Large mosques are disinfected between prayers, and doing it by hand ties up staff and misses areas. Their operators want an indoor robot that drives itself through the halls and fills the air around it with a fine, cool disinfectant mist. The mist must leave carpets and books dry. The liquids are water-based and mildly oxidising. Floors are polished stone and carpet, with ramps between halls. Staff start the robot from a screen and must be able to stop it at once. They fill, empty and rinse it daily, without tools.

The maker builds service robots. It will pay for plastics moulds but has no stamping presses, and each robot is put together by hand on one bench.

| Need | Target or limit |
|---|---|
| Output | 600 a year |
| Width, depth | 560 mm each at most |
| Height | 1,450 mm at most |
| Mass without liquid | 50 kg at most |
| Liquid carried | 24 litres |
| Mist | 2 litres an hour, leaving at least 0.9 m above the floor |
| Running time at full mist | 3 hours |
| Speed, full | at least 1 m/s |
| Ramp, full | 5 degrees, gaining 0.5 m/s² |
| Turning room | 800 mm across |
| Gentle humps and hollows | 8 mm, without losing drive |
| Carpet edges | 3 mm |
| Emergency stop, full, on the level | within 0.7 m, also if power fails |
| Screen and stop button | at least 1 m above the floor |
| Existing charger | for 25.2 V lithium-ion packs, XT60 plug |
| Existing drain hose | 8 mm outside |

## Design

**What the brief loads**

Dry, I allow 42 kg. With 24 litres in the tank and a little more in the mist basin, the robot weighs 68 kg. The ramp is the worst drive case: 68 × (0.5 + 9.81 × sin 5°) = 92 N, plus about 14 N of rolling drag, gives 106 N. For the tank, the worst case is a 1.5 m/s² stop down the ramp, which acts like 2.36 m/s² on the level.

**Making mist without heat or wet carpets**

1. *Ultrasonic atomizer.* Evaporating 2 litres an hour takes about 1.3 kW, which would empty a 630 Wh battery in half an hour. Pressure nozzles throw coarse drops that wet the carpet. A bought six-disc atomizer makes 2 litres an hour from 130 W, under about 34 mm of liquid.

2. *Tank above, basin below.* A tank in the base would lower the centre of mass. But 24 litres in the 106 mm between the chassis plates covers 0.23 m² of a footprint of at most 0.31 m². Drives, battery and boards need about 0.10 m², and a pump would be needed too. So the tank stands on a generator housing and feeds the basin by gravity through a float valve. A fan blows filtered air into the basin. The mist rises through a chimney in the tank and leaves by four tubes that rise at 24 degrees.

3. *Levels that fail safe.* Liquid stands at 369 mm above the floor, the overflow lip at 395 and the air inlet's sill at 404, so excess leaves before it reaches the fan. The tank is airtight and breathes only through a port centred 8 mm above the liquid. If the valve leaks, liquid covers the port and the feed stops.

4. *Polyethylene for the made parts that hold or guide liquid.* It resists the disinfectant and can be welded. The tank and housing are large and hollow, so they are rotationally moulded with 6 mm walls. The basin needs baffles, air riser and drain spout in one piece, so it is injection moulded.

**Keeping grip with a load that changes by 24 kg**

5. *Drive wheels in the middle, a caster at each corner.* The robot then turns about its own centre in about 650 mm. With the axle 150 mm further back, the same body sweeps about 840 mm and misses the limit.

6. *Sprung drive wheels.* Fixed wheels between casters would hang free over a hollow. Each wheel therefore slides 10 mm up and down on two 12 mm rods with long ball bushings. Two soft springs of 40 N and the module's 3.5 kg put 115 N on each tyre. The ramp asks 53 N of it, a friction of 0.46. With both wheels at full droop, each tyre still carries 94 N, and needs 0.56. A 5 mm anti-roll bar resists leaning but lets both wheels rise together.

7. *Hub motors.* The ramp needs 106 × 0.0825 / 2 = 4.4 N m a wheel. The gearless outer-rotor motor gives 5 N m rated and 12 peak, and 140 rpm on a 165 mm tyre gives 1.2 m/s. A geared motor would have to lie inboard, where only 49 mm remains between carriage and battery. If half the full weight lands on one wheel, 334 N × 35 mm bends the C45 axle at its clamp to about 40 MPa. Two 6202 bearings straddle the tyre's middle.

**A frame that holds tank and screen**

8. *Two 6 mm plates on posts.* The lower plate is steel, because only two webs, 24 mm wide at their narrowest, pass the battery. The upper plate is aluminium. Twelve posts and guide rods tie them together.

9. *A leaning loop.* A single mast behind the tank could not steady it on both sides. Two extruded uprights stand on 12 mm aluminium feet and are joined by a bent crossbar. Leaning back 15 degrees turns the screen up to a standing reader and keeps the head behind the neck when the tank is lifted. A 100 N push at the screen puts 45 N m on each foot's 12 × 30 mm tongue, or 25 MPa.

10. *Sheet-steel cradle.* Its 3 mm floor stands on four hexagon posts and carries the generator. A 1.5 mm wrap and two upper struts steady the tank.

**Power, stopping and cables**

11. A 25.2 V, 25 Ah battery holds 630 Wh; at 190 W that is 3.3 hours. One contact of the stop button drops the main relay, and the other switches off the motor bridges without a processor. Brakes that need no supply then slow the wheels with about 90 N.

12. Motor leads leave through the hollow axles with slack for the suspension. Screen, camera and stop leads run in channels of the uprights under snap-on covers. The generator's lead rises through the deck into a gland. The overflow runs down a sealed pipe and an 8 mm hose to the rear coupling.

**How the pieces are made**

- Outer shells: injection-moulded ABS, 2.4 mm walls and at least 0.7 degrees of draft, painted. Bosses and ribs are moulded in.
- Plates, cradle, strut angles and battery tray: laser cut, then folded or tapped. No stamping dies.
- Uprights: one extrusion, sawn and drilled, mirrored for the other side.
- Rims, motor covers, axles and posts: turned. Carriages: milled.
- Flat foam gaskets: cut on steel-rule dies.
- Bought: motor parts, bearings, bushings, tyres, casters, battery, computer, lidar, cameras, touchscreen, atomizer, fan, valve, float, switches, seals and fasteners.

**Order of assembly and service**

1. Fit side posts, guide rods, lower boards and lidar to the chassis plate.
2. Build the drive modules and lower them over the rods. Clip the springs down, so that the upper plate goes on without load.
3. Add anti-roll bar, corner posts, casters and rear panel, then the upper plate with its feet, computer and control board.
4. Add camera pod, deck, uprights, crossbar and head.
5. Fit the cradle, generator, basin and tank, then upper struts, lid, neck and outlet.
6. Fit the battery from below, then the outer covers.

For rinsing, the outlet head pulls off and the tank lifts up and forward. The standpipe unscrews by hand and drains the basin through a hose pushed into the rear coupling. Four screws drop the battery tray, once its plug behind the rear shell is pulled.

**Check against the brief**

- 600 a year: the processes suit it, but assembly time isn't shown. At 1,800 working hours a year, one bench has 3 hours for each robot and its nearly 200 screws. A trial build must time this; if it takes longer, the maker must be asked for a second bench.
- Width and depth: met, 502 and 500 mm. Height: met, 1,290 mm.
- Dry mass: met, 42 kg by estimate; to be weighed.
- Liquid: met, about 25.2 litres brimful. A moulding that comes out 1 % small holds 3 % less, so this is to be tested. Such a tank still takes 24.4 litres; one 20 mm lower would take 23.3, a miss. The spare 1.2 litres, if filled, take the ramp to 4.5 of 5 N m.
- Mist: 2 litres an hour by the atomizer's rating, to be tested, as is whether carpets stay dry; outlet height met, about 1.0 m.
- Running time: 3.3 hours by calculation with a new battery; to be tested. Three hours take 570 Wh, so a pack aged below 90% misses: it must be larger, or the buyer must agree to replace it then. If the charger's 25.2 V is the full voltage of six cells, not the nominal one of seven, the pack holds only about 540 Wh and must grow in any case.
- Speed: met, 1.2 m/s. Ramp: torque met, 4.4 of 5 N m; the friction of 0.46 is to be tested on polished stone.
- Turning room: met, about 650 mm.
- Humps and hollows: met where both wheels rise or drop together, 10 mm each way. If one wheel alone drops 8 mm, the anti-roll bar takes about 11 N off it and leaves 115 − 17 − 11 = 87 N. The ramp's 53 N then ask a friction of 0.61, to be tested on polished stone. An 8 mm bar would take about 72 N and leave 26 N: enough to keep rolling on the level, but not for the ramp.
- Carpet edges: to be tested. If front and rear casters share the full robot's other 437 N evenly, a 3 mm edge needs about 118 N; the tyres grip with 160 N at a friction of 0.7.
- Emergency stop: 90 N / 68 kg = 1.3 m/s², or 0.55 m; to be tested.
- Screen and stop button: met, the lit screen starts above 1.1 m and the button is higher.
- Daily work without tools: met. Hose: met, the rear coupling takes 8 mm. Charger: the XT60 socket fits; the end voltage, and a current within the 7.5 A fuse, are to be confirmed from its label.

Risks, and what must change:

- There is no parking brake. The full robot may creep at about 0.1 m/s on the ramp. Each drive wheel needs a spring-applied brake that closes only at a standstill, as it would add to the stop's 90 N; the slope's 58 N asks 2.4 N m of each. Room for it is still to be found, and three hours at full mist leave 20 W to hold both open.
- A push of roughly 25 to 30 N on the screen may lift the dry robot's front casters. Sideways, roughly 15 to 20 N lifts those of one side. The body then leans by up to 1.9 degrees, where the far wheel's 10 mm of droop ends, and roughly 43 N tips it over. An 8 mm anti-roll bar would hold to roughly 50 N.
- Software must hold a driven stop to 1.5 m/s². Down the ramp that acts like 2.36 m/s², and the full robot's rear casters may lift at about 2.6. Against this and that push, the casters must stand further out, perhaps with ballast, as calculation and a push test decide; all 8 kg left under the mass limit would take the ramp to 4.9 of 5 N m.
- There is no contact bumper or stair sensor, so open stairs must be barred. A contact strip, and sensors that see a drop more than 0.7 m ahead, must trip the stop circuit. The controller must slow the robot to 0.3 m/s within 1.5 m of people ahead, as it rolls on after a touch, and to 0.7 m/s down the ramp, where only 90 − 58 = 32 N brake it.
- A stuck valve with the filler cap out sends the overflow onto the floor. The fitted filler cap must hold open a second, spring-closed outlet valve.
- A full tank is heavy to lift, so it is filled in place, and is best run down before it is emptied by hand. A hand cock must drain it in place through the hose.
- Keeping the robot still while it charges depends on control software that must be proven. Plugging in must itself cut the motor bridges.

The model that follows does not have these changes yet. All hold up its release, for safety.

design.py (build123d, millimetres) builds the pieces and their assembly, and ends with product, the parts list, where each made piece names the folder of its shop programs. Its other words: bodies: what moves as one, the first standing still; joins: how the copies of a body hold; joints: a tree, each at 0 in the pose drawn; stops: copies that meet at the end of a range; followers: pushed along until they touch; rolls: how it runs on the floor; springs: their two ends; order: each copy with the way it comes from, and how far; show: about six seconds of the product at work; along: threaded on before the wire is fixed; carries: the load of its use; yearly: how many are made in a year; spec: the ratings, loads, sizes and flows of such a product; drives: what moves each axis; tools: tool points with their payload; harnesses: wires and cables with their ends, holds and runs, cut to length. Part 1 of 5:

FILE: design.py
"""Misting disinfection robot: a two-wheeled carrier with a leaning loop frame, and an ultrasonic mist generator in its cradle."""
import functools
import math

from build123d import *


ADD, CUT, KEEP = Mode.ADD, Mode.SUBTRACT, Mode.INTERSECT
RIGHT, LEFT, BACK, FRONT, UP, DOWN = (1, 0, 0), (-1, 0, 0), (0, 1, 0), (0, -1, 0), (0, 0, 1), (0, 0, -1)
SIDES, HANDS = (-1, 1), ("left", "right")
CLEAR = {3: 3.4, 4: 4.5, 5: 5.5, 6: 6.6, 10: 10.5}  # clearance holes, ISO 273
WIDE = {3: 4, 5: 6}  # clearance holes across bends
TAP_DRILL = {3: 2.5, 4: 3.3, 5: 4.2, 6: 5, 10: 8.5, 14: 12.5, 16: 14.5, 30: 28.5}  # M14, M16 and M30 are fine threads, pitch 1.5
PILOT = {2.9: 2.3, 3.5: 2.8}  # pilot holes of thread-forming screws
WALL, SEAM = 2.4, 0.5  # shells' wall, and the gap between two shells
LINE_W, LINE_DEPTH = 1.2, 0.8  # style lines in the shells
DRAFT, RIB_T = 0.7, 1.4  # least draft of the mouldings, and a rib's thickness at its tip
TAPER = math.tan(math.radians(DRAFT))

# Loop. In its own frame Y runs backward from the uprights' outer front edge, and Z up along them from the lower seam.
LEAN = 15
LOOP = Pos(0, -135, 303) * Rot(-LEAN, 0, 0)
OPENING, DARK, PALE = 216, 244, 251  # half widths: clear opening, dark frame, pale covers
LOOP_DEPTH, BEVEL_WIDTH, BEVEL_DEPTH, EDGE_R, COVER_R = 70, 19, 9, 8, 5
UPRIGHT_LENGTH, SPLIT = 856, 30  # SPLIT: where front and rear shells meet
BAR_T, BAR_W, BAR_X, BAR_Y = 12, 30, 226, 37  # feet and crossbar inside the uprights
BAR_PLAY, WEB_X, TONGUE, BAR_SCREWS = 0.4, 235, 110, (25, 85)
CROSSBAR_Z, CROSSBAR_R, BAR_TAP, FOOT_TAP = 954, 66, 10, 17
MOUNT_Y, MOUNT_FIRST, MOUNT_PITCH, MOUNT_COUNT, ACCESS_HOLE = 30, 206, 76, 7, 10.5
MOUNTS = [MOUNT_FIRST + k * MOUNT_PITCH for k in range(MOUNT_COUNT)]
LOWER_MOUNT, UPPER_MOUNT = MOUNTS[0], MOUNTS[4]

# Head, in the loop's frame
ARCH_FRONT, ARCH_REAR, ARCH_R, ARCH_CROWN, ARCH_REAR_CROWN = 999, 968, 82, 1100, 2200
CAP_ROWS = [(0, 1006), (12, 1011), (24, 1012), (36, 1008), (48, 1000), (59, 989), (70, 976)]  # Y, height
OPENING_TOP, OPENING_R, OPENING_RISE = 930, 55, 11
POD_BOTTOM, POD_TOP_HALF, POD_BOTTOM_HALF, POD_R = 844, 132, 103, 35
GLASS_TOP, GLASS_BOTTOM, GLASS_TOP_HALF, GLASS_BOTTOM_HALF, GLASS_T = 972, 853, 119, 91, 1.5
SCREEN_Z, SCREEN_W, SCREEN_H, SENSOR_WINDOW = 903, 154, 86, (-93, 32)
SCREEN_SCREWS = [(s * 89, z) for s in SIDES for z in (SCREEN_Z - 25, SCREEN_Z + 25)]
HEAD_BOLTS = [(s * 112, CROSSBAR_Z) for s in SIDES]
HEAD_SCREWS, HEAD_LINE_Z = [(0, SPLIT, 872), (-103, 14, 905), (103, 14, 905)], 918  # where the shells' bosses meet
HEAD_BAR_SCREWS = [(s * 140, CROSSBAR_Z) for s in SIDES]
BOSS_AT, BOSS_L, BOSS_W, BOSS_H, BOSS_SCREW = (0, 145, 1263), 66, 30, 27, 22  # in the product's frame
SCREEN_GASKET_T, SCREEN_LIP, BOSS_WINDOW_D = 1, 3, 20
BOSS_GASKET_T, BOSS_GASKET_GAP, SEAM_TAPE_T, SEAM_TAPE_W = 1.5, 1, 0.75, 2  # foam in the head's seams, squeezed by a third
STOP_SEAT = Pos(-158, 145, 1265) * Rot(0, -9, 0)

# Base
SKIRT_Z, SKIRT_R, PALE_Z, PALE_END = 42, 85, 38, 165
RIDGE_Z, RIDGE_R, TAIL_SEAM_Z, TAIL_ARCH_HALF = 236, 45, 160, 70
DECK_TILT, VALLEY_DRAFT = LEAN + 2, 1.2  # the deck leaves its mould leaning further back than the loop
FOAM_T, FOAM_GAP = 8, 5.6  # foam seals are squeezed by 30 %
# Control points of the base's side outline: z, y at the dark frame's edge, y in the middle
NOSE = [(250, -149, -209), (190, -165, -230), (140, -180, -238), (100, -188, -241), (60, -188, -238), (30, -180, -224)]
TAIL = [(250, -77, -77), (222, -62, -62), (207, -15, -15), (203, 60, 70), (201, 120, 165), (198, 165, 220),
        (186, 199, 254), (150, 205, 260), (100, 205, 260), (60, 202, 257), (30, 192, 246)]
# Control points (x, z) of the slope from the nose up to the ridge, at two values of y
SLOPE = {-250: [(0, 175), (100, 168), (200, 134), (268, 104), (303, 128), (278, 232)],
         -122: [(0, 246), (100, 246), (174, 246), (195, 252), (201, 274), (192, 296)]}
SLOT_LOW, SLOT_HIGH, SLOT_HALF, SLOT_END, SLOT_BACK = 87, 105, 190, (120, 136), -186
LINER, LINER_T = [(0, -170), (76, -170), (92, -161), (122, -161), (148, -174), (DARK, -174)], 2  # x, y
LINER_SCREWS = [(s * 64, -162) for s in SIDES]
WHEEL_ARCH_X, WHEEL_ARCH_Y, GROOVE_Z = 231, 88, 116
LIGHT_X, LIGHT_Y, LIGHT_Z = 237, 25, 127
# Oval sections of the camera pod, about its widest line: z, half width, front, back, fullness in front and behind (2 is an ellipse)
NOSE_POD_Y, NOSE_POD_ROWS = -150, [(184, 135, -221, -103, 2.1, 6), (202, 125, -214, -104, 2.3, 6), (220, 118, -209, -106, 2.6, 6), (238, 112, -206, -108, 2.9, 5), (256, 109, -204, -112, 2.9, 3)]
NOSE_POD_BROW, NOSE_POD_TOP, NOSE_POD_SLANT, NOSE_POD_CROWN, NOSE_POD_EDGE = (-208, 225), 252, 30, 40, 4  # brow: y, z
EYE_X, EYE_L, EYE_W, EYE_UP, EYE_SCREW, WINDOW_T = 63, 62, 21, 32, 36, 1
CAMERA_W, CAMERA_EAR, CAMERA_SEAT, CAMERA_PILOT = 17, 3, -11, 8.2
MICROPHONES = [(s * 15, 204) for s in SIDES]  # x, z
LENSES = [(-21, 8), (-2, 6), (21, 8)]  # of a depth camera: x, diameter
PANEL_HALF, PANEL_LOW, PANEL_HIGH, PANEL_Y, PANEL_T = 60, 47, 118, 244, 3
POWER_BUTTON, CHARGE_SOCKET, CHARGE_LAMP, KEY_SWITCH, DRAIN_PORT = (0, 90), (36, 100), (34, 72), (-37, 90), (-38, 58)  # x, z

# Chassis
PLATE_T, CHASSIS_Z, UPPER_Z = 6, 66, 178  # undersides of the two plates
CHASSIS_TOP, UPPER_TOP = CHASSIS_Z + PLATE_T, UPPER_Z + PLATE_T
WHEEL_X, WHEEL_R, TYRE_W = 195, 82.5, 45
CASTERS = [(s * 107, y) for y in (-172, 182) for s in SIDES]
CASTER_TURNS, CASTER_R, CASTER_TRAIL = (-50, -25, -20, -10), 25, 20
SPACERS, SLOT_SCREWS = [(s * 158, -182) for s in SIDES], [(s * 136, -194) for s in SIDES]
SKIRT_SCREWS, ARCH_SCREWS = [(187, s * 140) for s in SIDES], [(224, s * 45) for s in SIDES]  # right side, all driven from below
COVER_SET = 3  # the side covers are set to the shells on slots
TAIL_SCREWS, TAIL_EAR_T, TAIL_FORK = [(s * 53, 78) for s in SIDES], 3, (150, 205)  # screws (x, z) in the rear panel's recess, and a fork (x, y) over the chassis
PANEL_SCREWS, PANEL_LUG = [(s * 54, 216) for s in SIDES], 3
POD_SCREWS = [(s * 142, -140) for s in SIDES]
DECK_SCREWS, DECK_RIBS = [(0, -15), (0, 118), *((s * 152, y) for s in SIDES for y in (-15, 78))], (-170, -72, 72, 170)
NOSE_RIB_X, NOSE_RIB_END, NOSE_HOLE, NOSE_PAD = 160, -108, 5.2, 11
CRADLE_POSTS = [(s * 120, y) for y in (-72, 98) for s in SIDES]
FEED_AT, EYE_CABLES_AT, GROMMET_HOLE = (-40, 92), (0, -150), 28  # where leads rise through the upper plate
SIDE_POSTS = [(s * 195, t * 112) for t in SIDES for s in SIDES]
POST_L, CORNER_POST_D, SIDE_POST_D, POST_TAP, STEM_TAP = UPPER_Z - CHASSIS_TOP, 18, 14, 14, 20
FLAT_Z, FLAT_W, FLAT_DEPTH = POST_L - 17, 10, 1  # spanner flats of posts and guide rods
BATTERY, BATTERY_Z, TRAY_T, TRAY_FLANGE, STRAP_Y = (150, 196, 78), 42, 1.5, 124, 45
TRAY_SCREWS = [(s * 40, t * 115) for s in SIDES for t in SIDES]
LEAD_NOTCH = (18, 123)  # half width and end of the notch that passes the battery's leads and plug
STANDOFF_H = 8
PLATE_TIES = [(-86, 15), (-86, 92), (82, -92), (86, 15), (86, 92)]  # under the upper plate
HOSE_TIES = [(96, 90, 0), (20, 148, 90)]  # under the chassis: x, y, turn
MOTOR_TIES = [(s * 90, 55) for s in SIDES]
POWER_BOARD, POWER_BOARD_AT = (170, 74), (0, 165, CHASSIS_TOP + STANDOFF_H)
DRIVE_BOARD, DRIVE_BOARDS_AT = (72, 100), [(s * 127, 120, CHASSIS_TOP + STANDOFF_H) for s in SIDES]
# Control board and computer hang face down under the upper plate: with the battery tray dropped, their screws and plugs lie open from below
CONTROL_BOARD, CONTROL_BOARD_AT = (110, 56), (20, 47, UPPER_Z - STANDOFF_H)
BOARD_T, BOARD_MARGIN, POWER_BOARD_PROPS = 1.6, 5, [(-6, -22), (-35, 32)]
COMPUTER, COMPUTER_AT, COMPUTER_SCREWS = (110, 76, 26), (0, -52, UPPER_Z - STANDOFF_H), [(s * 61, t * 30) for s in SIDES for t in SIDES]
LIDAR_AT, LIDAR_SCREWS = (0, -200, CHASSIS_TOP), [(s * 31, t * 12) for s in SIDES for t in SIDES]
SPEAKER_AT, SPEAKER_SCREWS = (125, -108, CHASSIS_TOP), [(s * 22, t * 22) for s in SIDES for t in SIDES]

# Suspension
ROD_X, ROD_Y, ROD_D, TRAVEL = 142, 48, 12, 10
BUSH_D, BUSH_L, BUSH_FLANGE, BUSH_SQUARE, BUSH_CORNERS, BUSH_PCD, BUSH_GRIP = 21, 57, 6, 32, 42, 32, 1.9  # ball bushing LMK12LUU
BUSH_SCREWS = [tuple(Vector(BUSH_PCD / 2, 0).rotate(Axis.Z, 90 * k + 45))[:2] for k in range(4)]
CARRIAGE_W, CARRIAGE_L, CARRIAGE_TOP, SADDLE_HALF, EAR_T, DROOP_T = 36, 132, 128, 30, 14, 4
EAR_Z, SADDLE_Z = CHASSIS_TOP + DROOP_T + TRAVEL + BUSH_FLANGE, WHEEL_R - 7
CLAMP_T, CLAMP_BACK, CLAMP_SCREWS = 5, 23, [(s * 9, t * 14) for s in SIDES for t in SIDES]
# Each spring gives 1.07 N/mm and 40 N as fitted, so a tyre carries 115 N, and 94 N at full droop
SPRING_D, SPRING_WIRE, SPRING_COILS, SPRING_FREE, SPRING_SEAT_T = 27, 2.1, 12, 102, 3
CLIP_GROOVE, CLIP_D, CLIP_T, CLIP_MOUTH, CLIP_PLAY, CLIP_Z = 10, 20, 1.2, 8.3, 0.05, UPPER_Z - 4  # a DIN 6799 clip on each rod keeps its spring's preload
SPRING_Z, SPRING_TOP = EAR_Z + EAR_T, CLIP_Z - SPRING_SEAT_T
# The anti-roll bar lets both wheels rise together, and stiffens the body against rolling by 3.7 N m a degree
ROLL_BAR_D, ROLL_BAR_R, ROLL_BAR_X, ROLL_BAR_Y, ROLL_BAR_TIP = 5, 20, 132, -130, 14
BLOCK_X, BLOCK_L, BLOCK_H, BLOCK_W, BLOCK_SCREW = 86, 28, 7, 12, 9
BLOCK_SCREWS = [(s * BLOCK_X, ROLL_BAR_Y + t * BLOCK_SCREW) for s in SIDES for t in SIDES]
ROLL_BAR_Z, LUG_Z, LUG_W, LUG_HOLE = CHASSIS_Z - BLOCK_H, 50, 20, 11

# Hub motor, about the tyre's middle with Z outward and X up
BEARING_BORE, BEARING_D, BEARING_W = 15, 35, 11  # 6202
BEARING_SEAT, JOURNAL_D = BEARING_D - 0.02, BEARING_BORE - 0.01  # N7 for the rings that turn, g6 for those that stand
WAVE_T = 1  # a wave washer preloads the pair and takes up the stack
INNER_FACE, OUTER_FACE = -19.5, 17  # of the motor's room
AXLE_END, AXLE_D, AXLE_FLATS, AXLE_BORE, COLLAR_D, STATOR_SEAT = ROD_X - CARRIAGE_W / 2 - WHEEL_X, 14.9, 12, 8, 24, 20
COLLAR_Z, WINDOW_Z, KEY_Z, KEY_W, KEY_DEPTH = (-16, 2), (-15, 0), (3, 15), 6, 3.5  # key to DIN 6885
FLATS_PLAY, WINDOW_W, BORE_END = 0.06, 7.5, -4
RIM_D, RIM_LIP, RIM_BORE, HUB_BOSS_D, COVER_T, COVER_SCREW_R = 136, 142, 118, 46, 3, 63.5
TYRE_STRETCH = 4  # the tyre's bore is 3 % under the rim
DISC_D, DISC_BORE, DISC_T = 66, 44, 1  # the encoder disc stands 2.3 from its reader
MAGNET_Z, STACK_Z, COIL_Z, STATOR_R, TEETH, MAGNETS = (-10, 13), (-8, 12), (-10.5, 14.5), 52, 27, 30
TOOTH_W, COIL_ROWS = 5.5, [(39.5, 8.8), (49, 11)]  # a coil widens with its slots: radius, width
HALL_Z, HALL_RADII, HALL_HALF_ANGLE, HALL_SCREWS = -14.6, (22, 57), 52, [(23, s * 18) for s in SIDES]

# Cradle and struts
CRADLE_HALF, CRADLE_FRONT, CRADLE_BACK, CRADLE_GAP, CRADLE_Z, CRADLE_TOP = 165, -106, 135, 106, 238, 600
CRADLE_T, CRADLE_R, CRADLE_REAR_R, FLOOR_T, FLOOR_LIP = 1.5, 2, 33, 3, 24
CRADLE_SCREW_Z, CRADLE_BACK_SCREWS, CRADLE_SIDE_SCREWS = 252, (-50, 50), (-70, 70)
CRADLE_NOTCH_X, CRADLE_NOTCH = 118, 8
PAD_Z, PAD_X, FRONT_PAD, REAR_PAD = 586, 118, (12, 2), (20, 7)  # pads at the tank's stiff corners; tank and housing pass them with 2 a side
STRUT_T, STRUT_H, STRUT_ARM, STRUT_TAB, STRUT_TAB_HOLE, STRUT_HOLES = 2, 22, 39, 26, 16, (19, 32)
ARM_Z, ARM_T, ARM_END, ARM_W, ARM_TOP, ARM_SCREWS = 759, 6, 166, 30, 799, (176, 196)
STEADY_T, STEADY_W, STEADY_PLAY = 5, 104, 1
STRUT_SLOT = 7.5  # struts and steadies are set on slots
CLINCH_HOLE = 6.4  # for an M5 self-clinching nut

# Mist generator, about its own upright axis
GENERATOR = Pos(0, 12, 0)
TANK_W, TANK_D, TANK_R, TANK_CROWN, TANK_WALL, TANK_EDGE = 304, 228, 30, 3, 6, 10
TANK_Z, TANK_SHOULDER, SHOULDER_R, TANK_LINE_Z, TANK_TOP, TANK_TAPER = 420, 431, 6, 780, 870, 9  # taper: degrees, at the top
TANK_ROWS = [(TANK_SHOULDER, 0), (460, 0), (530, 0), (655, 0), (760, 0.3), (840, 4), (TANK_TOP, 8)]  # z, drawn in by
GRIP_W, GRIP_LOW, GRIP_HIGH, GRIP_X, GRIP_R, GRIP_EDGE = 90, 745, 812, 128, 20, 8
STRIP_W, STRIP_LOW, STRIP_TOP, STRIP_T, STRIP_GAP = 106, 438, 829, 1.4, 0.1
MOUTH_W, MOUTH_D, MOUTH_R, LID_W, LID_D, LID_T = 220, 146, 25, 256, 184, 4
HOUSING_Z, HOUSING_TOP = CRADLE_Z + FLOOR_T, 430
HOUSING_WALL, HOUSING_RIM, HOUSING_EDGE, SEAT_PLAY = 6, 3, 8, 0.5  # the rim is routed out to a register and a ledge for the tank seat
TANK_PLAY, TANK_FOOT_R = 3.5, 8  # the tank's stepped foot stands in that rim, with room for 1 % of scatter in its size
TANK_STEP = HOUSING_RIM + TANK_PLAY
DIAL_Z, DIAL_D, DIAL_L, DIAL_EDGE, LAMP_Z, FASCIA_Z, FASCIA_W, FASCIA_H, FASCIA_T = 334, 40, 16, 1.5, 371, 343, 150, 106, 2
NECK_D, NECK_TOP, SPIGOT_D, SPIGOT_L, HUB_D, HUB_TOP, HUB_TURN = 75, 936, 71, 14, 78, 988, -32
TUBE_ROOT, TUBE_RISE, TUBE_L, STUB_END, TUBE_STEP, TUBE_WALL, TUBE_R = (28, 963), 24, 163, 43.5, 0.2, 1.5, 4.5  # root: radius, z
TUBE_BASE, TUBE_TIP, TUBE_BLEND = (42, 21), (37, 11), 3
TIP_SLANT, TIP_R = 30, 10  # the mouth is cut back toward its upper lip, and its corners are round
CHIMNEY_D, CHIMNEY_WALL, CHIMNEY_TOP = 50, 3, 900
NECK_THREAD, NECK_PITCH, NECK_RELIEF = 30, 2, 7  # the neck screws on the chimney, M50 x 2, and holds the lid down
CHIMNEY_GLAND = (CHIMNEY_D + 4, 3.3)  # in the lid, for a cord of 2.5, squeezed by 20 %
VALVE_BOSS_D, VALVE_BOSS_L, VALVE_THREAD, VALVE_RECESS = 42, 10, 30, (36, 3)  # nothing stands out under the tank, so it can be set down
WELD_PLAY, WELD_BEVEL = 0.2, 2.5  # of what is welded into tank and basin, and the groove for the rod under the tank
BASIN_W, BASIN_D, BASIN_R, BASIN_T, BASIN_FLOOR, BASIN_DRAFT, BASIN_FLANGE = 248, 150, 30, 2.4, 311, 6, 11
BASIN_TOP, BASIN_FLOOR_T = TANK_Z - FOAM_GAP, 2
BASIN_SEAT, TROUGH_Z, TANK_SEAT_T = BASIN_TOP - BASIN_T, 406, 18  # the tank seat's ledge under the basin's flange, and the trough round it
SCUPPERS, SCUPPER_D = (-80, -25, 25, 80), 8
# The liquid stands about 35 over the atomizer's discs, 26 under the overflow's lip and 35 under the air riser's sill
LIQUID_Z, OVERFLOW_Z, SILL_Z = 369, 395, 404
DUCT_AT, VALVE_AT, LEVEL_AT, DRAIN_AT, ATOMIZER_AT = (78, 35), (-82, 55), (64, -40), (98, -42), (0, 0)
RISER_D, RISER_BORE, RISER_Z, ROOF_D, ROOF_Z, ROOF_T = 40, 35.6, 295, 32, 416, 2
BAFFLE_X, BAFFLE_T, BAFFLE_TOP, BAFFLE_SLIT = 42, 1.6, 400, 6
PIVOT_Z, VALVE_ARM, FLOAT_ARM, FLOAT_SWING, LEVER_T, LEVER_H, PIN_D = 409, 20, 68, 9, 10, 10, 4  # float lever
FLOAT_D, FLOAT_H, FLOAT_DIP, POPPET_STEM, POPPET_TIP, POPPET_LIFT = 60, 36, 8, 2.5, 1, 4
PIVOT_AT = (VALVE_AT[0], VALVE_AT[1] - VALVE_ARM)
WASTE_AT = (DRAIN_AT[0], DRAIN_AT[1] + GENERATOR.position.Y)  # in the product's frame
WASTE_D, WASTE_BORE, WASTE_TOP, WASTE_HOLE = 20, 14, 287, 22
ELBOW_THREAD, ELBOW_STEM, ELBOW_DROP, ELBOW_REACH, HOSE_D, COUPLING_THREAD, COUPLING_L, COUPLING_BORE = 16, 16, 11, 24, 8, 12, 26, 6
# The tank is airtight and breathes only by a port just over the liquid. If the float valve leaks, the liquid covers the port and the feed stops.
BREATHER_AT, BREATHER_TOP, BREATHER_PORT_Z, BREATHER_PORT, BREATHER_BORE = (60, -3), 868, LIQUID_Z + 8, 10, 8
HOUSING_STUDS = [(-85, -66), (85, -66), (0, 66)]
STUD_D, STUD_L, STUD_TAP = 6, 25, 21  # self-clinching studs under cradle posts and generator


# ---------------------------------------------------------------- features and outlines

def toward(at, way):
    """The place whose origin is at and whose Z runs along way."""
    return Location(Plane(origin=at, z_dir=way))


def block(xs, ys, zs, mode=ADD, place=Location()):
    """A box between two values on each axis."""
    low, size = [min(v) for v in (xs, ys, zs)], [abs(v[1] - v[0]) for v in (xs, ys, zs)]
    add(Solid.make_box(*size, Plane(origin=low)).moved(place), mode=mode)


def boss(at, way, d, length, mode=ADD, place=Location()):
    add(Solid.make_cylinder(d / 2, length, Plane(origin=at, z_dir=way)).moved(place), mode=mode)


def bore(at, way, d, depth, place=Location()):
    boss(at, way, d, depth, CUT, place)


def cone(at, way, d, length, draft=DRAFT):
    """A moulded pin: d across where it starts, and narrower from there on; a negative draft widens it."""
    return Solid.make_cone(d / 2, d / 2 - length * math.tan(math.radians(draft)), length, Plane(origin=at, z_dir=way))


def rib(corners, across, way, tip=RIB_T):
    """A moulded rib about the corners of its middle plane; it thins along way."""
    corners, across, way = [Vector(c) for c in corners], Vector(across), Vector(way)
    end = max(c.dot(way) for c in corners)
    return Solid.make_loft([Wire.make_polygon([c + across * s * (tip / 2 + TAPER * (end - c.dot(way))) for c in corners]) for s in SIDES], True)


def tapered(face, by, draft=DRAFT):
    """A moulded prism that narrows from its face on."""
    return Solid.extrude_taper(face if face.normal_at().dot(Vector(by)) > 0 else -face, by, draft)


def tapped(at, way, d, depth):
    """A blind thread, drilled deeper than it is tapped."""
    bore(at, way, d, depth)
    bore(at, way, TAP_DRILL[d], depth + d / 2)


def prism(face, by):
    return Solid.extrude(face, Vector(by))


def outline(corners):
    """A face in the XY plane from its corners (x, y) or (x, y, radius)."""
    radii = [c[2] if len(c) > 2 else 0 for c in corners]
    face = Face(Wire.make_polygon([c[:2] for c in corners]))
    for corner, radius in zip(corners, radii):
        if radius:
            face = face.fillet_2d(radius, [face.vertices().sort_by_distance((*corner[:2], 0))[0]])
    return face if face.normal_at().Z > 0 else -face


def both_sides(half):
    """The corners of an outline that is symmetric about x = 0, from those of its right half."""
    return [*half, *((-c[0], *c[1:]) for c in reversed(half) if c[0])]


def oblong(width, height, radius, at=(0, 0)):
    return outline([(at[0] + s * width / 2, at[1] + t * height / 2, radius) for s, t in ((1, -1), (1, 1), (-1, 1), (-1, -1))])


def stadium(length, width):
    with BuildSketch() as sketch:
        SlotOverall(length, width)
    return sketch.face()


def facing(face, y):
    """An outline drawn as (x, z), stood up across the product at y."""
    return face.moved(Location(Plane.XZ.offset(-y)))


def level(face, z):
    return face.moved(Pos(0, 0, z))


def turned(profile, mode=ADD):
    """A revolve about Z of the corners (diameter, z)."""
    revolve(facing(outline([(d / 2, z) for d, z in profile]), 0), Axis.Z, mode=mode)


def hexagon(across, z0, z1, mode=ADD):
    corners = [Vector(across / math.sqrt(3), 0).rotate(Axis.Z, 60 * k) for k in range(6)]
    add(prism(level(outline([(c.X, c.Y) for c in corners]), z0), (0, 0, z1 - z0)), mode=mode)


def curve(points):
    """The smooth cubic curve of a control polygon."""
    spans = len(points) - 3
    return Edge.make_bspline(points, [0] * 3 + list(range(spans + 1)) + [spans] * 3, 3)


def shifted(points, by):
    """A control polygon in a plane, moved to its left."""
    ways = [(Vector(*b) - Vector(*a)).normalized() for a, b in zip(points, points[1:])]
    moves = [Vector(-(a + b).Y, (a + b).X) * (by / (1 + a.dot(b))) for a, b in zip([ways[0], *ways], [*ways, ways[-1]])]
    return [(p[0] + m.X, p[1] + m.Y) for p, m in zip(points, moves)]


def skin(faces, ruled=False):
    return Solid.make_loft([f.outer_wire() for f in faces], ruled)


def board_holes(size):
    return [(s * (size[0] / 2 - BOARD_MARGIN), t * (size[1] / 2 - BOARD_MARGIN)) for s in SIDES for t in SIDES]


def around(at, offsets):
    return [(at[0] + x, at[1] + y) for x, y in offsets]


def left_and_right(places):
    return [(s * x, y) for s in SIDES for x, y in places]


def edges_on(shape, tool):
    """The edges of a shape that lie in the surface of the tool that cut it."""
    surface = tool.shell()
    return [e for e in shape.edges() if surface.distance_to(e.center()) < 0.01]


def point(place, *xyz):
    """A point of a piece, in the product's frame."""
    return tuple((place * Pos(*xyz)).position)


def heading(place, way):
    return tuple((place * Pos(*way)).position - place.position)


# ---------------------------------------------------------------- base shells

def base_section(x, wall):
    """The base's side outline at x. Nose and tail are bowed in plan; with a wall it is the room inside, open above and below."""
    bow, past = 1 - (x / DARK) ** 2, 4 if wall else -SEAM
    row = lambda z, edge, middle: (edge + (middle - edge) * bow, z)
    nose = [point(LOOP, 0, -60 * bow, past)[1:], *(row(*r) for r in NOSE)]
    tail = [point(LOOP, 0, LOOP_DEPTH, past)[1:], point(LOOP, 0, LOOP_DEPTH, -15)[1:], *(row(*r) for r in TAIL)]
    nose, tail = shifted(nose, wall * 1.05), shifted(tail, -wall)
    nose, tail = ([(x, y, z - (2 if wall and k == len(line) - 1 else 0)) for k, (y, z) in enumerate(line)] for line in (nose, tail))
    return Wire([curve(nose), Edge.make_line(nose[-1], tail[-1]), curve(tail[::-1]), Edge.make_line(tail[0], nose[0])])


@functools.cache
def base_body(wall=0):
    return Solid.make_loft([base_section(x, wall) for x in (-260, 0, 260)])


def skirt(half, z):
    """The base seen from the front, drawn through from nose to tail."""
    radius = SKIRT_R + SKIRT_Z - z
    return prism(facing(outline(both_sides([(half, z, radius), (half, 340)])), -300), (0, 600, 0))


SPLIT_Y = LOOP.position.Y + SPLIT / math.cos(math.radians(LEAN)) + (RIDGE_Z - LOOP.position.Z) * math.tan(math.radians(LEAN))  # where the seam crosses the ridge


@functools.cache
def valley(wall=0):
    """The lower end of the loop's opening. It widens forward for the front shell's mould, and upward for the deck's."""
    def section(y):
        grow, lean = wall + (SPLIT_Y - y) * TAPER, math.tan(math.radians(VALLEY_DRAFT))
        return facing(outline(both_sides([(OPENING + grow - (RIDGE_R + grow) * lean, RIDGE_Z - grow, RIDGE_R + grow), (OPENING + grow + 70 * lean, RIDGE_Z + RIDGE_R + 70)])), y)

    return skin([section(-300), section(0)], True)


def slope(wall=0):
    """What is taken off between the nose's edge and the ridge."""
    wires = []
    for y, half in SLOPE.items():
        points = [(x, y, z) for x, z in shifted([(-x, z) for x, z in half[:0:-1]] + half, -wall * 1.3)]
        wires.append(Wire([curve(points), Edge.make_line(points[-1], points[0])]))
    return Solid.make_loft(wires, True)


@functools.cache
def base_room(wall):
    """The dark base before it is trimmed to its skirt: its outside for no wall, else the room inside."""
    with BuildPart() as body:
        add(base_body(wall))
        add(valley(wall), mode=CUT)
        below_seam = [e for e in edges_on(body.part, valley(wall)) if point(LOOP.inverse(), *e.center())[2] < -2]
        fillet([e for e in below_seam if base_body(wall).shell().distance_to(e.center()) < 0.01], EDGE_R - wall)
        add(slope(wall), mode=CUT)
        fillet(edges_on(body.part, slope(wall)), COVER_R - wall)
    return body.part


@functools.cache
def dark_skin():
    with BuildPart() as shell:
        add(base_room(0))
        add(skirt(DARK, SKIRT_Z), mode=KEEP)
        add(base_room(WALL), mode=CUT)
    return shell.part


def inside_base(solid):
    """A rib or well, trimmed so that it ends within the shell's wall."""
    add(solid & base_room(WALL / 2))


def slotted(at, d):
    """The outline of a hole that is drawn out along x, for setting a side cover."""
    return stadium(d + COVER_SET, d).moved(Pos(*at))


def under_slot(z, end):
    """All that lies under one edge of the lidar slot, which turns up at both ends."""
    with BuildSketch() as sketch:
        with BuildLine():
            Polyline((SLOT_HALF, z), (0, z), (0, 0), (DARK + 1, 0), (DARK + 1, end))
            TangentArc((SLOT_HALF, z), (DARK + 1, end), tangent=(1, 0))
        make_face()
        mirror(about=Plane.YZ)
    return prism(facing(sketch.face(), -260), (0, 140, 0))


def nose_pod_section(row, grow):
    z, half, front, back, *fullness = row
    points = []
    for k in range(32):
        way = Vector(RIGHT).rotate(Axis.Z, 90 + k * 360 / 32)
        deep, n = (back - NOSE_POD_Y, fullness[1]) if way.Y > 0 else (NOSE_POD_Y - front, fullness[0])
        reach = (abs(way.X) ** n + abs(way.Y) ** n) ** (-1 / n)
        points.append(Vector((half + grow) * reach * way.X, NOSE_POD_Y + (deep + grow) * reach * way.Y, z))
    return Wire([Edge.make_spline(points, periodic=True, parameters=list(range(33)))])


@functools.cache
def nose_pod_block(grow):
    """An oval whose foot flares into the nose."""
    return Solid.make_loft([nose_pod_section(row, grow) for row in NOSE_POD_ROWS])


def nose_pod_wake():
    """The room behind the pod's widest line, through which the front shell slides on."""
    flanks = [[(s * (half + SEAM + 0.1), NOSE_POD_Y, z) for z, half, *_ in NOSE_POD_ROWS] for s in SIDES]
    edges = [*(Edge.make_spline([Vector(p) for p in flank]) for flank in flanks), *(Edge.make_line(flanks[0][k], flanks[1][k]) for k in (0, -1))]
    return prism(Face(Wire(edges)), (0, 40, 0))


def slot_lining(plan, z, side):
    """Roof (side 1) or floor (side -1) of the lidar slot, which thins toward the back."""
    return rib([(x, y, z + side * WALL * 0.6) for x, y in both_sides([(SLOT_HALF, -260), (SLOT_HALF - 2, SLOT_BACK), *plan])], UP, BACK, RIB_T + 0.2)


def nose_pad(x, y, z):
    """The outline of a screw's seat in the slot, drawn out to the nose."""
    half = NOSE_PAD / 2
    return level(outline([(x - half - 1, -250), (x + half + 1, -250), (x + half, y + half, half - 1), (x - half, y + half, half - 1)]), z)


def make_front_shell():
    with BuildPart() as shell:
        add(dark_skin())
        block((-260, 260), (-150, SPLIT - SEAM / 2), (-330, 10), KEEP, LOOP)
        add(under_slot(SLOT_HIGH, SLOT_END[1]), mode=CUT)
        add(nose_pod_block(SEAM), mode=CUT)
        add(nose_pod_wake(), mode=CUT)
        inside_base(slot_lining([], SLOT_HIGH + 0.2, 1))
        for x, y in SPACERS:  # bosses for heat-set inserts, joined to the nose and cored out from below
            high = Plane(origin=(x, y, SLOT_HIGH + 12), z_dir=(0, TAPER, 1))
            inside_base(prism(nose_pad(x, y, SLOT_HIGH), (0, 0, 15)).split(high, Keep.BOTTOM))
            bore((x, y, SLOT_HIGH), UP, 5, 10)
            add(tapered(level(oblong(NOSE_PAD - 3, 25, 2, (x, y - 18)), SLOT_HIGH), (0, 0, 10), 3), mode=CUT)
        side = [(-210, UPPER_TOP - 0.1), (NOSE_RIB_END, UPPER_TOP + 1.2), (NOSE_RIB_END, RIDGE_Z - WALL - 1), (SPLIT_Y - 1, RIDGE_Z - WALL - 0.3), (SPLIT_Y - 1, RIDGE_Z), (-210, RIDGE_Z)]
        for s in SIDES:  # ribs that slide in between upper plate and deck
            inside_base(rib([(s * NOSE_RIB_X, y, z) for y, z in side], RIGHT, BACK, RIB_T - 0.3))
    return shell.part


def make_bumper():
    with BuildPart() as bumper:
        add(dark_skin())
        add(under_slot(SLOT_LOW, SLOT_END[0]), mode=KEEP)
        inside_base(slot_lining([(39, SLOT_BACK), (38, -226), (34, -230)], SLOT_LOW - 0.2, -1))
        for x, y in SPACERS + SLOT_SCREWS:  # each seat stands on the chassis by two ribs
            low = Plane(origin=(x, y, SLOT_LOW - 3), z_dir=(0, -TAPER, 1))
            inside_base(prism(nose_pad(x, y, SLOT_LOW), (0, 0, -5)).split(low, Keep.TOP))
            side = [(-250, CHASSIS_TOP), (y + 3, CHASSIS_TOP), (y + 3, SLOT_LOW - 1), (-250, SLOT_LOW - 1)]
            for s in SIDES:
                inside_base(rib([(x + s * (NOSE_HOLE / 2 + 1), *at) for at in side], RIGHT, BACK))
            bore((x, y, SLOT_LOW), DOWN, NOSE_HOLE, 4)
    return bumper.part


def make_slot_liner():
    """The black back wall of the lidar slot; it passes behind the lidar and the corner posts."""
    with BuildPart() as liner:
        plan = outline(both_sides([*LINER, *((x, y + LINER_T) for x, y in reversed(LINER))]))
        extrude(level(plan, CHASSIS_TOP), SLOT_END[1] + 6 - CHASSIS_TOP, UP)
        add(under_slot(SLOT_HIGH + 8, SLOT_END[1] + 8), mode=KEEP)
        add(skirt(DARK - 1, SKIRT_Z + 1), mode=KEEP)
        block((-8, 8), (-180, -160), (CHASSIS_TOP, SLOT_LOW - 1), CUT)  # for the lidar's plug
        for x, y in LINER_SCREWS:  # lugs
            extrude(level(outline([(x - 7, LINER[0][1] + 1), (x + 7, LINER[0][1] + 1), (x + 6, y + 6, 3), (x - 6, y + 6, 3)]), CHASSIS_TOP), LINER_T, UP)
            bore((x, y, CHASSIS_TOP), UP, CLEAR[3] + 0.2, LINER_T)
    return liner.part


def light_zone(grow=0):
    return Solid.make_box(20, 250, 100, Plane(origin=(LIGHT_X - grow, LIGHT_Y - grow, LIGHT_Z - grow)))


DECK_PULL = Vector(UP).rotate(Axis.X, -DECK_TILT)
WELL_FLOOR_Z = UPPER_TOP + 3


def deck_passage(at, clear, low=None):
    """A collared hole that leans with the deck's mould and leaves an upright way clear: a point of its axis, its diameter, and the height of its collar."""
    top, skin_z = (208, 200) if at[1] > 0 else (218, 205)
    low = low or skin_z
    return Vector(*at, (low + top) / 2), math.ceil(clear + (top - low) * math.sin(math.radians(DECK_TILT))), top


DECK_WELLS = [deck_passage(at, 9, WELL_FLOOR_Z) for at in DECK_SCREWS]  # under the cradle
DECK_HOLES = [deck_passage(FEED_AT, 25), deck_passage(WASTE_AT, WASTE_HOLE), *(deck_passage(at, 27) for at in CRADLE_POSTS[2:])]  # those of the posts pass a 17 mm socket


def leaning(centre, d, low, high, draft):
    """A pin along the deck's pull, d across at its centre, between two heights."""
    pin = cone(centre - DECK_PULL * 30, DECK_PULL, d + 60 * math.tan(math.radians(draft)), 60, draft)
    return pin & Solid.make_box(600, 600, high - low, Plane(origin=(-300, -300, low)))


def make_deck():
    with BuildPart() as deck:
        add(dark_skin())
        block((-260, 260), (-150, SPLIT + SEAM / 2), (-330, 10), CUT, LOOP)
        block((-260, 260), (0, 300), (0, TAIL_SEAM_Z + SEAM), CUT)
        add([light_zone(SEAM), light_zone(SEAM).mirror(Plane.YZ)], mode=CUT)
        add(nose_pod_block(SEAM), mode=CUT)
        # Collars keep spills out of holes and screw wells
        add([leaning(centre, d + 4.4, UPPER_TOP, top, DRAFT) - base_room(WALL / 2) for centre, d, top in DECK_WELLS + DECK_HOLES])
        add([leaning(centre, d + 3.6, UPPER_TOP, top, -DRAFT) & base_room(WALL / 2) for centre, d, top in DECK_WELLS])
        add([leaning(centre, d, WELL_FLOOR_Z, top + 1, -DRAFT) for centre, d, top in DECK_WELLS + DECK_HOLES], mode=CUT)
        add([leaning(Vector(*at, UPPER_TOP + 1.5), NOSE_HOLE, UPPER_Z, WELL_FLOOR_Z + 1, -DRAFT) for at in DECK_SCREWS], mode=CUT)
        add([leaning(Vector(*at, RIDGE_Z - 6), 30, UPPER_TOP, RIDGE_Z + 10, -DRAFT) for at in CRADLE_POSTS[:2]], mode=CUT)
        side = [(126, UPPER_TOP), (184, UPPER_TOP), (214, UPPER_TOP + 24), (126, UPPER_TOP + 24)]
        add([rib([(x, *at) for at in side], RIGHT, -DECK_PULL, RIB_T - 0.3) & base_room(WALL / 2) for x in DECK_RIBS])  # the tail rests on the upper plate
    return deck.part


def panel_outline(grow=0):
    return oblong(2 * (PANEL_HALF + grow), PANEL_HIGH - PANEL_LOW + 2 * grow, 10 + grow, (0, (PANEL_LOW + PANEL_HIGH) / 2))


def panel_recess(grow, y):
    """The recess of the rear panel, which widens outward from y."""
    return skin([facing(panel_outline(grow + deep * TAPER), y + deep) for deep in (0, 30)], True)


def make_rear_shell():
    with BuildPart() as shell:
        add(dark_skin())
        block((-260, 260), (0, 300), (0, TAIL_SEAM_Z), KEEP)
        add([light_zone(SEAM), light_zone(SEAM).mirror(Plane.YZ)], mode=CUT)
        ledge = both_sides([(LIGHT_X - 2, 270), (LIGHT_X - 4, 195), (160, 222), (80, 240), (0, 246)])
        inside_base(rib([(x, y, TAIL_SEAM_Z - 1.4) for x, y in ledge], UP, FRONT, RIB_T - 0.3))  # stiffens the seam, and leads drips back out
        inside_base(panel_recess(WALL, PANEL_Y + SEAM))  # frame round the rear panel
        add(panel_recess(0, PANEL_Y), mode=CUT)
        with BuildSketch(Plane.XZ.offset(-PANEL_Y + 10)):  # the lower edge arches under the panel
            with BuildLine():
                ThreePointArc((-TAIL_ARCH_HALF, SKIRT_Z), (0, PANEL_LOW - 3), (TAIL_ARCH_HALF, SKIRT_Z))
                Line((TAIL_ARCH_HALF, SKIRT_Z), (-TAIL_ARCH_HALF, SKIRT_Z))
            make_face()
        extrude(amount=-30, mode=CUT)
        for s, (x, z) in zip(SIDES, TAIL_SCREWS):  # ears on the rear panel: two screws from behind open the way to fuses and battery plug
            extrude(facing(oblong(14, 14, 3, (x + s * 1.5, z)), PANEL_Y), TAIL_EAR_T, BACK)
            bore((x, PANEL_Y, z), BACK, CLEAR[4], TAIL_EAR_T)
        tip, low, high = TAIL_FORK[1], CHASSIS_Z - SEAM, CHASSIS_TOP + SEAM
        fork = [(tip, low - 6), (275, low - 8), (275, high + 13), (tip, high + 11), (tip, high + 2), (tip + 3, high + 0.3), (tip + 22, high), (tip + 22, low), (tip + 3, low - 0.3), (tip, low - 2)]
        for s in SIDES:
            inside_base(rib([(s * TAIL_FORK[0], *at) for at in fork], RIGHT, FRONT))
    return shell.part


def wheel_arch(grow=0):
    half = [(WHEEL_ARCH_X - 100, WHEEL_ARCH_Y + 3 + grow), (WHEEL_ARCH_X + grow, WHEEL_ARCH_Y + grow, 15 + grow)]
    return prism(outline([*half, *((x, -y, *r) for x, y, *r in reversed(half))]), (0, 0, 100))


def cover_lug(x, y, z, width, reach):
    """The outline of a lug round a screw, drawn out to the side cover's wall."""
    half = width / 2
    return level(outline([(x - reach, y - half, 4), (PALE - 1, y - half - 1), (PALE - 1, y + half + 1), (x - reach, y + half, 4)]), z)


SHELF_W, SHELF_T, DRIVER_HOLE, LUG_H = 18, 3, 10, 10


@functools.cache
def make_right_cover():
    inside = skirt(PALE - WALL / 2, PALE_Z + WALL / 2)
    with BuildPart() as cover:
        add(base_body())
        add(skirt(PALE, PALE_Z), mode=KEEP)
        block((PALE_END - 20, 270), (-300, 300), (0, 350), KEEP)
        fillet([e for e in edges_on(cover.part, skirt(PALE, PALE_Z)) if e.geom_type == GeomType.BSPLINE and e.center().Z < 280], COVER_R)
        block((PALE_END, 270), (-300, 300), (0, 350), KEEP)
        add(skirt(DARK + SEAM, SKIRT_Z - SEAM), mode=CUT)
        add(base_body(WALL + 1) & skirt(PALE - WALL, PALE_Z + WALL), mode=CUT)
        add(wheel_arch(), mode=CUT)
        add(Solid.make_box(40, 600, 8, Plane(origin=(230, -300, GROOVE_Z - 4))) - skirt(PALE - 0.8, PALE_Z + 0.8), mode=CUT)  # waist groove
        for x, y in SKIRT_SCREWS:  # shelves under the chassis, each on two gussets, and holes for the driver
            sole = Plane(origin=(x, y, CHASSIS_Z - SHELF_T), z_dir=(TAPER, 0, 1))
            add(prism(cover_lug(x, y, CHASSIS_Z, SHELF_W, 9), (0, 0, -2 * SHELF_T)).split(sole, Keep.TOP) & inside)
            side = [(x - 4, CHASSIS_Z - 1), (PALE_END + 6, PALE_Z + 2 * WALL), (PALE_END + 6, PALE_Z), (PALE, PALE_Z), (PALE, CHASSIS_Z - 1)]
            add([rib([(a, y + s * (DRIVER_HOLE / 2 + 2.5), z) for a, z in side], BACK, LEFT, RIB_T - 0.3) & inside for s in SIDES])
            extrude(level(slotted((x, y), DRIVER_HOLE), CHASSIS_Z - 2 * SHELF_T), 40, DOWN, mode=CUT)
            extrude(level(slotted((x, y), CLEAR[4]), CHASSIS_Z), 2 * SHELF_T, DOWN, mode=CUT)
        for x, y in ARCH_SCREWS:  # lugs with heat-set inserts, cored out from above and reached through the wheel arch
            extrude(cover_lug(x, y, UPPER_TOP, NOSE_PAD, NOSE_PAD / 2), LUG_H, UP)
            bore((x, y, UPPER_TOP), UP, 5, LUG_H)
            add(skin([level(oblong(16 - less, NOSE_PAD - 3 - less, 1, (x + 12.3, y)), UPPER_TOP + z) for z, less in ((2, 0.3), (LUG_H, 0))], True), mode=CUT)
    return cover.part


def make_left_cover():
    with BuildPart() as cover:
        add(make_right_cover())
        mirror(about=Plane.YZ, mode=Mode.REPLACE)
    return cover.part


@functools.cache
def make_right_light_guide():
    with BuildPart() as guide:
        add(base_body())
        add(base_body(WALL + 1), mode=CUT)
        block((LIGHT_X, DARK + SEAM), (LIGHT_Y, 300), (LIGHT_Z, 230), KEEP)
    return guide.part


def make_left_light_guide():
    with BuildPart() as guide:
        add(make_right_light_guide())
        mirror(about=Plane.YZ, mode=Mode.REPLACE)
    return guide.part


BROW = Pos(0, *NOSE_POD_BROW) * Rot(NOSE_POD_SLANT, 0, 0)  # the pod's slanted face, Z outward
EYES = [BROW * Pos(s * EYE_X, EYE_UP, 0) for s in SIDES]


@functools.cache
def nose_pod_body(wall):
    """The oval under a slanted brow that rounds over into the flat top."""
    top, slant = NOSE_POD_TOP - wall, math.radians(NOSE_POD_SLANT)
    y, z = point(BROW, 0, -30, -wall)[1:]
    side = outline([(y, z), (y + (top - z) / math.tan(slant), top, NOSE_POD_CROWN - wall), (-80, top), (-80, UPPER_Z), (y, UPPER_Z)])
    flanks = Shell(nose_pod_block(-wall).faces().filter_by(Plane.XY, reverse=True))
    with BuildPart() as body:
        add(nose_pod_block(-wall))
        extrude(side.moved(Location(Plane.YZ)), 160, both=True, mode=KEEP)
        fillet([e for e in body.edges() if e.bounding_box().min.Z > UPPER_TOP + 1 and flanks.distance_to(e.center()) < 0.01], NOSE_POD_EDGE - wall)
    return body.part


def moulded_camera_pod():
    pull = Vector(0, math.tan(math.radians(NOSE_POD_SLANT)), 1)  # the way that the mould opens, seen from the brow
    with BuildPart() as pod:
        add(nose_pod_body(0))
        for x, y in POD_SCREWS:  # ears under the front shell
            extrude(level(oblong(22, 14, 4, (x - math.copysign(4, x), y)), UPPER_TOP), 3, UP)
            bore((x, y, UPPER_TOP), UP, NOSE_HOLE, 3)
        add(nose_pod_body(WALL), mode=CUT)
        for eye in EYES:
            add(prism(stadium(EYE_L + 0.8, EYE_W + 1), pull * 2).moved(eye * Pos(0, -pull.Y / 2, -WINDOW_T)), mode=CUT)
            add(prism(stadium(EYE_L - 3.6, CAMERA_W - 2), pull * -4).moved(eye * Pos(0, 1, 0)), mode=CUT)
            for x in (-EYE_SCREW, EYE_SCREW):  # camera bosses
                add(skin([level(oblong(5.6, 5.6, 2.6, (x, CAMERA_EAR)), CAMERA_SEAT), level(oblong(6, 11.4, 2.8, (x, CAMERA_EAR + 2.7)), -2)], True).moved(eye))
        for x, z in MICROPHONES:
            bore((x, NOSE_POD_ROWS[0][2], z), BACK, 4, 14)
    return pod.part

def make_camera_pod():
    with BuildPart() as pod:
        add(moulded_camera_pod())
        for eye in EYES:
            for x in (-EYE_SCREW, EYE_SCREW):
                bore((x, CAMERA_EAR, CAMERA_SEAT), UP, PILOT[2.9], CAMERA_PILOT, eye)
    return pod.part


def make_camera_window():
    """Bonded to the pod and to the camera's face, round its lenses."""
    with BuildPart() as window:
        with BuildSketch():
            SlotOverall(EYE_L, EYE_W)
        extrude(amount=WINDOW_T)
        for x, d in LENSES:
            bore((x, 0, 0), UP, d + SEAM, WINDOW_T)
    return window.part


def make_rear_panel():
    inner = PANEL_Y - PANEL_T
    with BuildPart() as panel:
        extrude(facing(panel_outline(WALL), PANEL_Y), PANEL_T, FRONT)
        for (x, z), d in ((POWER_BUTTON, 22.3), (KEY_SWITCH, 16.2), (CHARGE_LAMP, 8.2)):  # IEC 60947-5-1 panel holes
            bore((x, inner, z), BACK, d, PANEL_T)
        extrude(facing(oblong(16.4, 9, 1, CHARGE_SOCKET), PANEL_Y), PANEL_T, FRONT, mode=CUT)  # XT60E socket
        for s in SIDES:
            add(cone((CHARGE_SOCKET[0] + s * 12.5, inner, CHARGE_SOCKET[1]), FRONT, 6.4, 6))
            add(cone((CHARGE_SOCKET[0] + s * 12.5, inner - 6, CHARGE_SOCKET[1]), BACK, PILOT[2.9] + 0.1, 9), mode=CUT)
        bore((DRAIN_PORT[0], inner, DRAIN_PORT[1]), BACK, COUPLING_THREAD + 0.3, PANEL_T)
        for x, y in PANEL_SCREWS:  # lugs on the chassis
            lug = prism(level(outline([(x - 8, inner), (x - 7.6, y - 8, 3), (x + 7.6, y - 8, 3), (x + 8, inner)]), CHASSIS_TOP), (0, 0, 2 * PANEL_LUG))
            add(lug.split(Plane(origin=(x, y, CHASSIS_TOP + PANEL_LUG), z_dir=(0, -TAPER, 1)), Keep.BOTTOM))
            gusset = [(y - 4, CHASSIS_TOP + 1), (inner, CHASSIS_TOP + 1), (inner, CHASSIS_TOP + 35)]
            add(rib([(x + math.copysign(6, x), *at) for at in gusset], RIGHT, FRONT, 1.8))
            bore((x, y, CHASSIS_TOP), UP, CLEAR[4], PANEL_LUG)
        for x, z in TAIL_SCREWS:  # bosses with heat-set inserts
            add(cone((x, inner, z), FRONT, 10.4, 9))
            block((x, x + math.copysign(7, x)), (inner - 8, inner), (CHASSIS_TOP + 1, z + 3))
            bore((x, PANEL_Y, z), FRONT, 5, 4.5)
            add(cone((x, PANEL_Y - 4.5, z), FRONT, 5, 5, 0.6), mode=CUT)
    return panel.part


# ---------------------------------------------------------------- loop and head, in the loop's frame

BAR_FRONT, BAR_BACK, BOX_X = BAR_Y - BAR_W / 2, BAR_Y + BAR_W / 2, BAR_X - BAR_T / 2 - BAR_PLAY
BAR_HOLES = [*BAR_SCREWS, *(UPRIGHT_LENGTH - z for z in BAR_SCREWS)]


def upright_section():
    """A closed box for foot and crossbar, which screws draw against its web, and beside it a cable channel with two lips for the cover."""
    near, far, rear = BOX_X, BAR_X + BAR_T / 2, LOOP_DEPTH - 2.5
    bevel = lambda x: round((x - DARK) * BEVEL_DEPTH / BEVEL_WIDTH + 3, 2)
    outer = [(DARK, 0), (DARK, 3.6), (DARK - 2, 3.6), (DARK - 2, bevel(DARK - 2)), (WEB_X, bevel(WEB_X), 0.5), (WEB_X, rear, 0.5), (DARK - 2, rear),
             (DARK - 2, LOOP_DEPTH - 3.6), (DARK, LOOP_DEPTH - 3.6), (DARK, LOOP_DEPTH), (OPENING, LOOP_DEPTH, EDGE_R), (OPENING, -BEVEL_DEPTH, EDGE_R), (DARK - BEVEL_WIDTH, -BEVEL_DEPTH)]
    rib = lambda x, out, y0, y1: [(x, y0), (x + out, y0), (x + out, y1), (x, y1)]
    front, back = BAR_FRONT - BAR_PLAY, BAR_BACK + BAR_PLAY
    void = [(near, bevel(BAR_X), 4), (BAR_X, bevel(BAR_X)), (far, bevel(far), 0.5), *rib(far, -3.5, front - 2.5, front), *rib(far, -3.5, back, back + 2.5), (far, rear, 0.5), (near, rear, 5),
            *rib(near, 3.5, back + 2.5, back), *rib(near, 3.5, front, front - 2.5)]
    return Face(outline(outer).outer_wire(), [outline(void).outer_wire()])


@functools.cache
def make_right_upright():
    with BuildPart() as upright:
        extrude(upright_section(), UPRIGHT_LENGTH, UP)
        for z in BAR_HOLES:
            bore((WEB_X, BAR_Y, z), LEFT, CLEAR[6], 5)
        for z in MOUNTS:
            bore((WEB_X, MOUNT_Y, z), LEFT, CLEAR[5], WEB_X - OPENING)
            bore((WEB_X, MOUNT_Y, z), LEFT, ACCESS_HOLE, 5)  # passes the screw's head
    return upright.part


def make_left_upright():
    with BuildPart() as upright:
        add(make_right_upright())
        mirror(about=Plane.YZ, mode=Mode.REPLACE)
    return upright.part


def upright_cover_section():
    """About its middle: Y points outward from the upright's lips, behind which two barbs catch by 0.7."""
    half, high = LOOP_DEPTH / 2, PALE - DARK
    return outline(both_sides([(half - 5, high - 2, 1), (half - 5, -6), (half - 4.2, -6), (half - 2.9, -2.9), (half - 2.9, -2.35), (half - 3.7, -2.35), (half - 3.7, 3.6, 0.4), (half - 2, 2.4, 0.4),
                               (half - 2, 0), (half, 0), (half, high, COVER_R)]))


def make_upright_cover():
    with BuildPart() as cover:
        extrude(upright_cover_section(), UPRIGHT_LENGTH, UP)
    return cover.part


def make_mount_plug():
    """Blanks off a tray mount that has no strut."""
    with BuildPart() as plug:
        with BuildSketch():
            RectangleRounded(24, 24, 6)
        extrude(amount=1.2)
        chamfer(plug.edges().group_by(Axis.Z)[-1], 0.4)
        turned([(0, 0), (5.3, 0), (5.3, -4), (6.4, -4), (6.4, -4.6), (4.8, -7), (0, -7)])
        block((-1.65, 1.65), (-4, 4), (-7, 0), CUT)
        for s in SIDES:
            block((-4, 4), (s * 1.5, s * 4), (-7, 0), CUT)
    return plug.part


FOOT_SCREWS = [-150 + 21 * k for k in range(4)]  # y


def foot_outline():
    """Seen from the right, as (y, z) in the product's frame: a sole, two shoulders for the upright's ribs, and the tongue."""
    at = lambda y, z, *r: (*point(LOOP, 0, y, z)[1:], *r)
    toe, heel = FOOT_SCREWS[0] - 9, FOOT_SCREWS[-1] + 9
    return outline([(toe, UPPER_TOP), (heel, UPPER_TOP), (heel, UPPER_TOP + 26, 6), at(BAR_BACK + 6, -45, 40), at(BAR_BACK + 6, 0), at(BAR_BACK, 0), at(BAR_BACK, TONGUE, 4),
                    at(BAR_FRONT, TONGUE, 4), at(BAR_FRONT, 0), at(BAR_FRONT - 8, 0), (toe, UPPER_TOP + 12, 6)])


def make_foot():
    with BuildPart() as foot:
        extrude(foot_outline(), BAR_T, UP)
        with Locations(*(point(LOOP, 0, BAR_Y, z)[1:] for z in BAR_SCREWS)):
            Hole(3)
        for y in FOOT_SCREWS:
            tapped((y, UPPER_TOP, BAR_T / 2), BACK, 6, FOOT_TAP)
    return foot.part


def make_crossbar():
    low, out = UPRIGHT_LENGTH - TONGUE, BAR_T / 2
    with BuildPart() as bar:
        for grow, mode in ((out, ADD), (-out, CUT)):
            extrude(facing(outline(both_sides([(BAR_X + grow, low), (BAR_X + grow, CROSSBAR_Z + grow, CROSSBAR_R + grow)])), BAR_FRONT), BAR_W, BACK, mode=mode)
        for s in SIDES:
            for z in BAR_HOLES[2:]:
                bore((s * BAR_X - out, BAR_Y, z), RIGHT, 6, BAR_T)
        for x, z in HEAD_BAR_SCREWS:
            tapped((x, BAR_BACK, z), FRONT, 4, BAR_TAP)
        for x, z in HEAD_BOLTS:
            bore((x, BAR_FRONT, z), BACK, CLEAR[4], BAR_W)
    return bar.part


def arch(half, top, y, low=UPRIGHT_LENGTH - 40):
    """The head's outline at y: sides with the top cap's draft, round corners and a crowned top."""
    radius, share = ARCH_R + half - DARK, max(y, 0) / LOOP_DEPTH
    crown = 1 / ((1 - share) / ARCH_CROWN + share / ARCH_REAR_CROWN) + half - DARK
    drawn_in = lambda z: (z - UPRIGHT_LENGTH) * TAPER
    corner_z = top - crown + math.sqrt((crown - radius) ** 2 - (half - radius) ** 2)
    turn = math.asin((half - drawn_in(corner_z) - radius) / (crown - radius))
    shoulder = (crown * math.sin(turn), top - crown + crown * math.cos(turn))
    side = tuple(Vector(shoulder) + (Vector(1, TAPER).normalized() - Vector(math.sin(turn), math.cos(turn))) * radius)[:2]
    foot = side[0] + (side[1] - low) * TAPER
    with BuildSketch() as sketch:
        with BuildLine():
            Polyline((-side[0], side[1]), (-foot, low), (foot, low), side)
            RadiusArc(side, shoulder, -radius)
            ThreePointArc(shoulder, (0, top), (-shoulder[0], shoulder[1]))
            RadiusArc((-shoulder[0], shoulder[1]), (-side[0], side[1]), -radius)
        make_face()
    return facing(sketch.face(), y)


def head_opening(side, wall=0):
    """The upper end of the loop's opening, with the screen pod hanging into it. It widens from the seam to the front (side -1), and to the back (side 1), where it also rises."""
    flare = (POD_TOP_HALF - POD_BOTTOM_HALF) / (OPENING_TOP - POD_BOTTOM)

    def section(y):
        grow = wall + side * (y - SPLIT) * TAPER
        inward = grow * (math.hypot(1, flare) - flare)
        face = outline(both_sides([(OPENING + grow, 760), (OPENING + grow, OPENING_TOP + grow, OPENING_R + grow), (POD_TOP_HALF - inward, OPENING_TOP + grow, 6 + grow),
                                   (POD_BOTTOM_HALF - inward, POD_BOTTOM + grow, POD_R - grow)]))
        return facing(face, y).moved(Pos(0, 0, (side > 0) * OPENING_RISE * (y - SPLIT) / (LOOP_DEPTH - SPLIT)))

    return skin([section(-BEVEL_DEPTH - 20), section(LOOP_DEPTH + 20)], True)


def head_core(grow=0):
    """The head's dark body before it is opened: bevelled in front like the uprights, and lower behind."""
    return skin([arch(DARK - BEVEL_WIDTH + grow, ARCH_FRONT - BEVEL_WIDTH + grow, -BEVEL_DEPTH), arch(DARK + grow, ARCH_FRONT + grow, 0), arch(DARK + grow, ARCH_REAR + grow, LOOP_DEPTH)], True)


def cut_at_upper_seam():
    for s in SIDES:
        block((s * 170, s * 270), (-30, 90), (700, UPRIGHT_LENGTH + SEAM), CUT)


def opened(core, side, wall=0):
    """A body of the head less the loop's opening, with its rim rounded on that side."""
    y, opening = LOOP_DEPTH - wall if side > 0 else wall - BEVEL_DEPTH, head_opening(side, wall)
    with BuildPart() as body:
        add(core)
        add(opening, mode=CUT)
        fillet([e for e in edges_on(body.part, opening) if abs(e.center().Y - y) < 0.01], EDGE_R - wall)
    return body.part


def head_room(side, wall):
    rows = ((-BEVEL_WIDTH - 0.5, wall - BEVEL_DEPTH), (5.5, wall + 3), (5.5, LOOP_DEPTH - wall))
    return opened(skin([arch(DARK + grow, ARCH_FRONT + grow, y, 800) for grow, y in rows], True), side, wall)


@functools.cache
def head_skin(side):
    with BuildPart() as head:
        add(opened(head_core(), side))
        add(head_room(side, WALL), mode=CUT)
        cut_at_upper_seam()
    return head.part
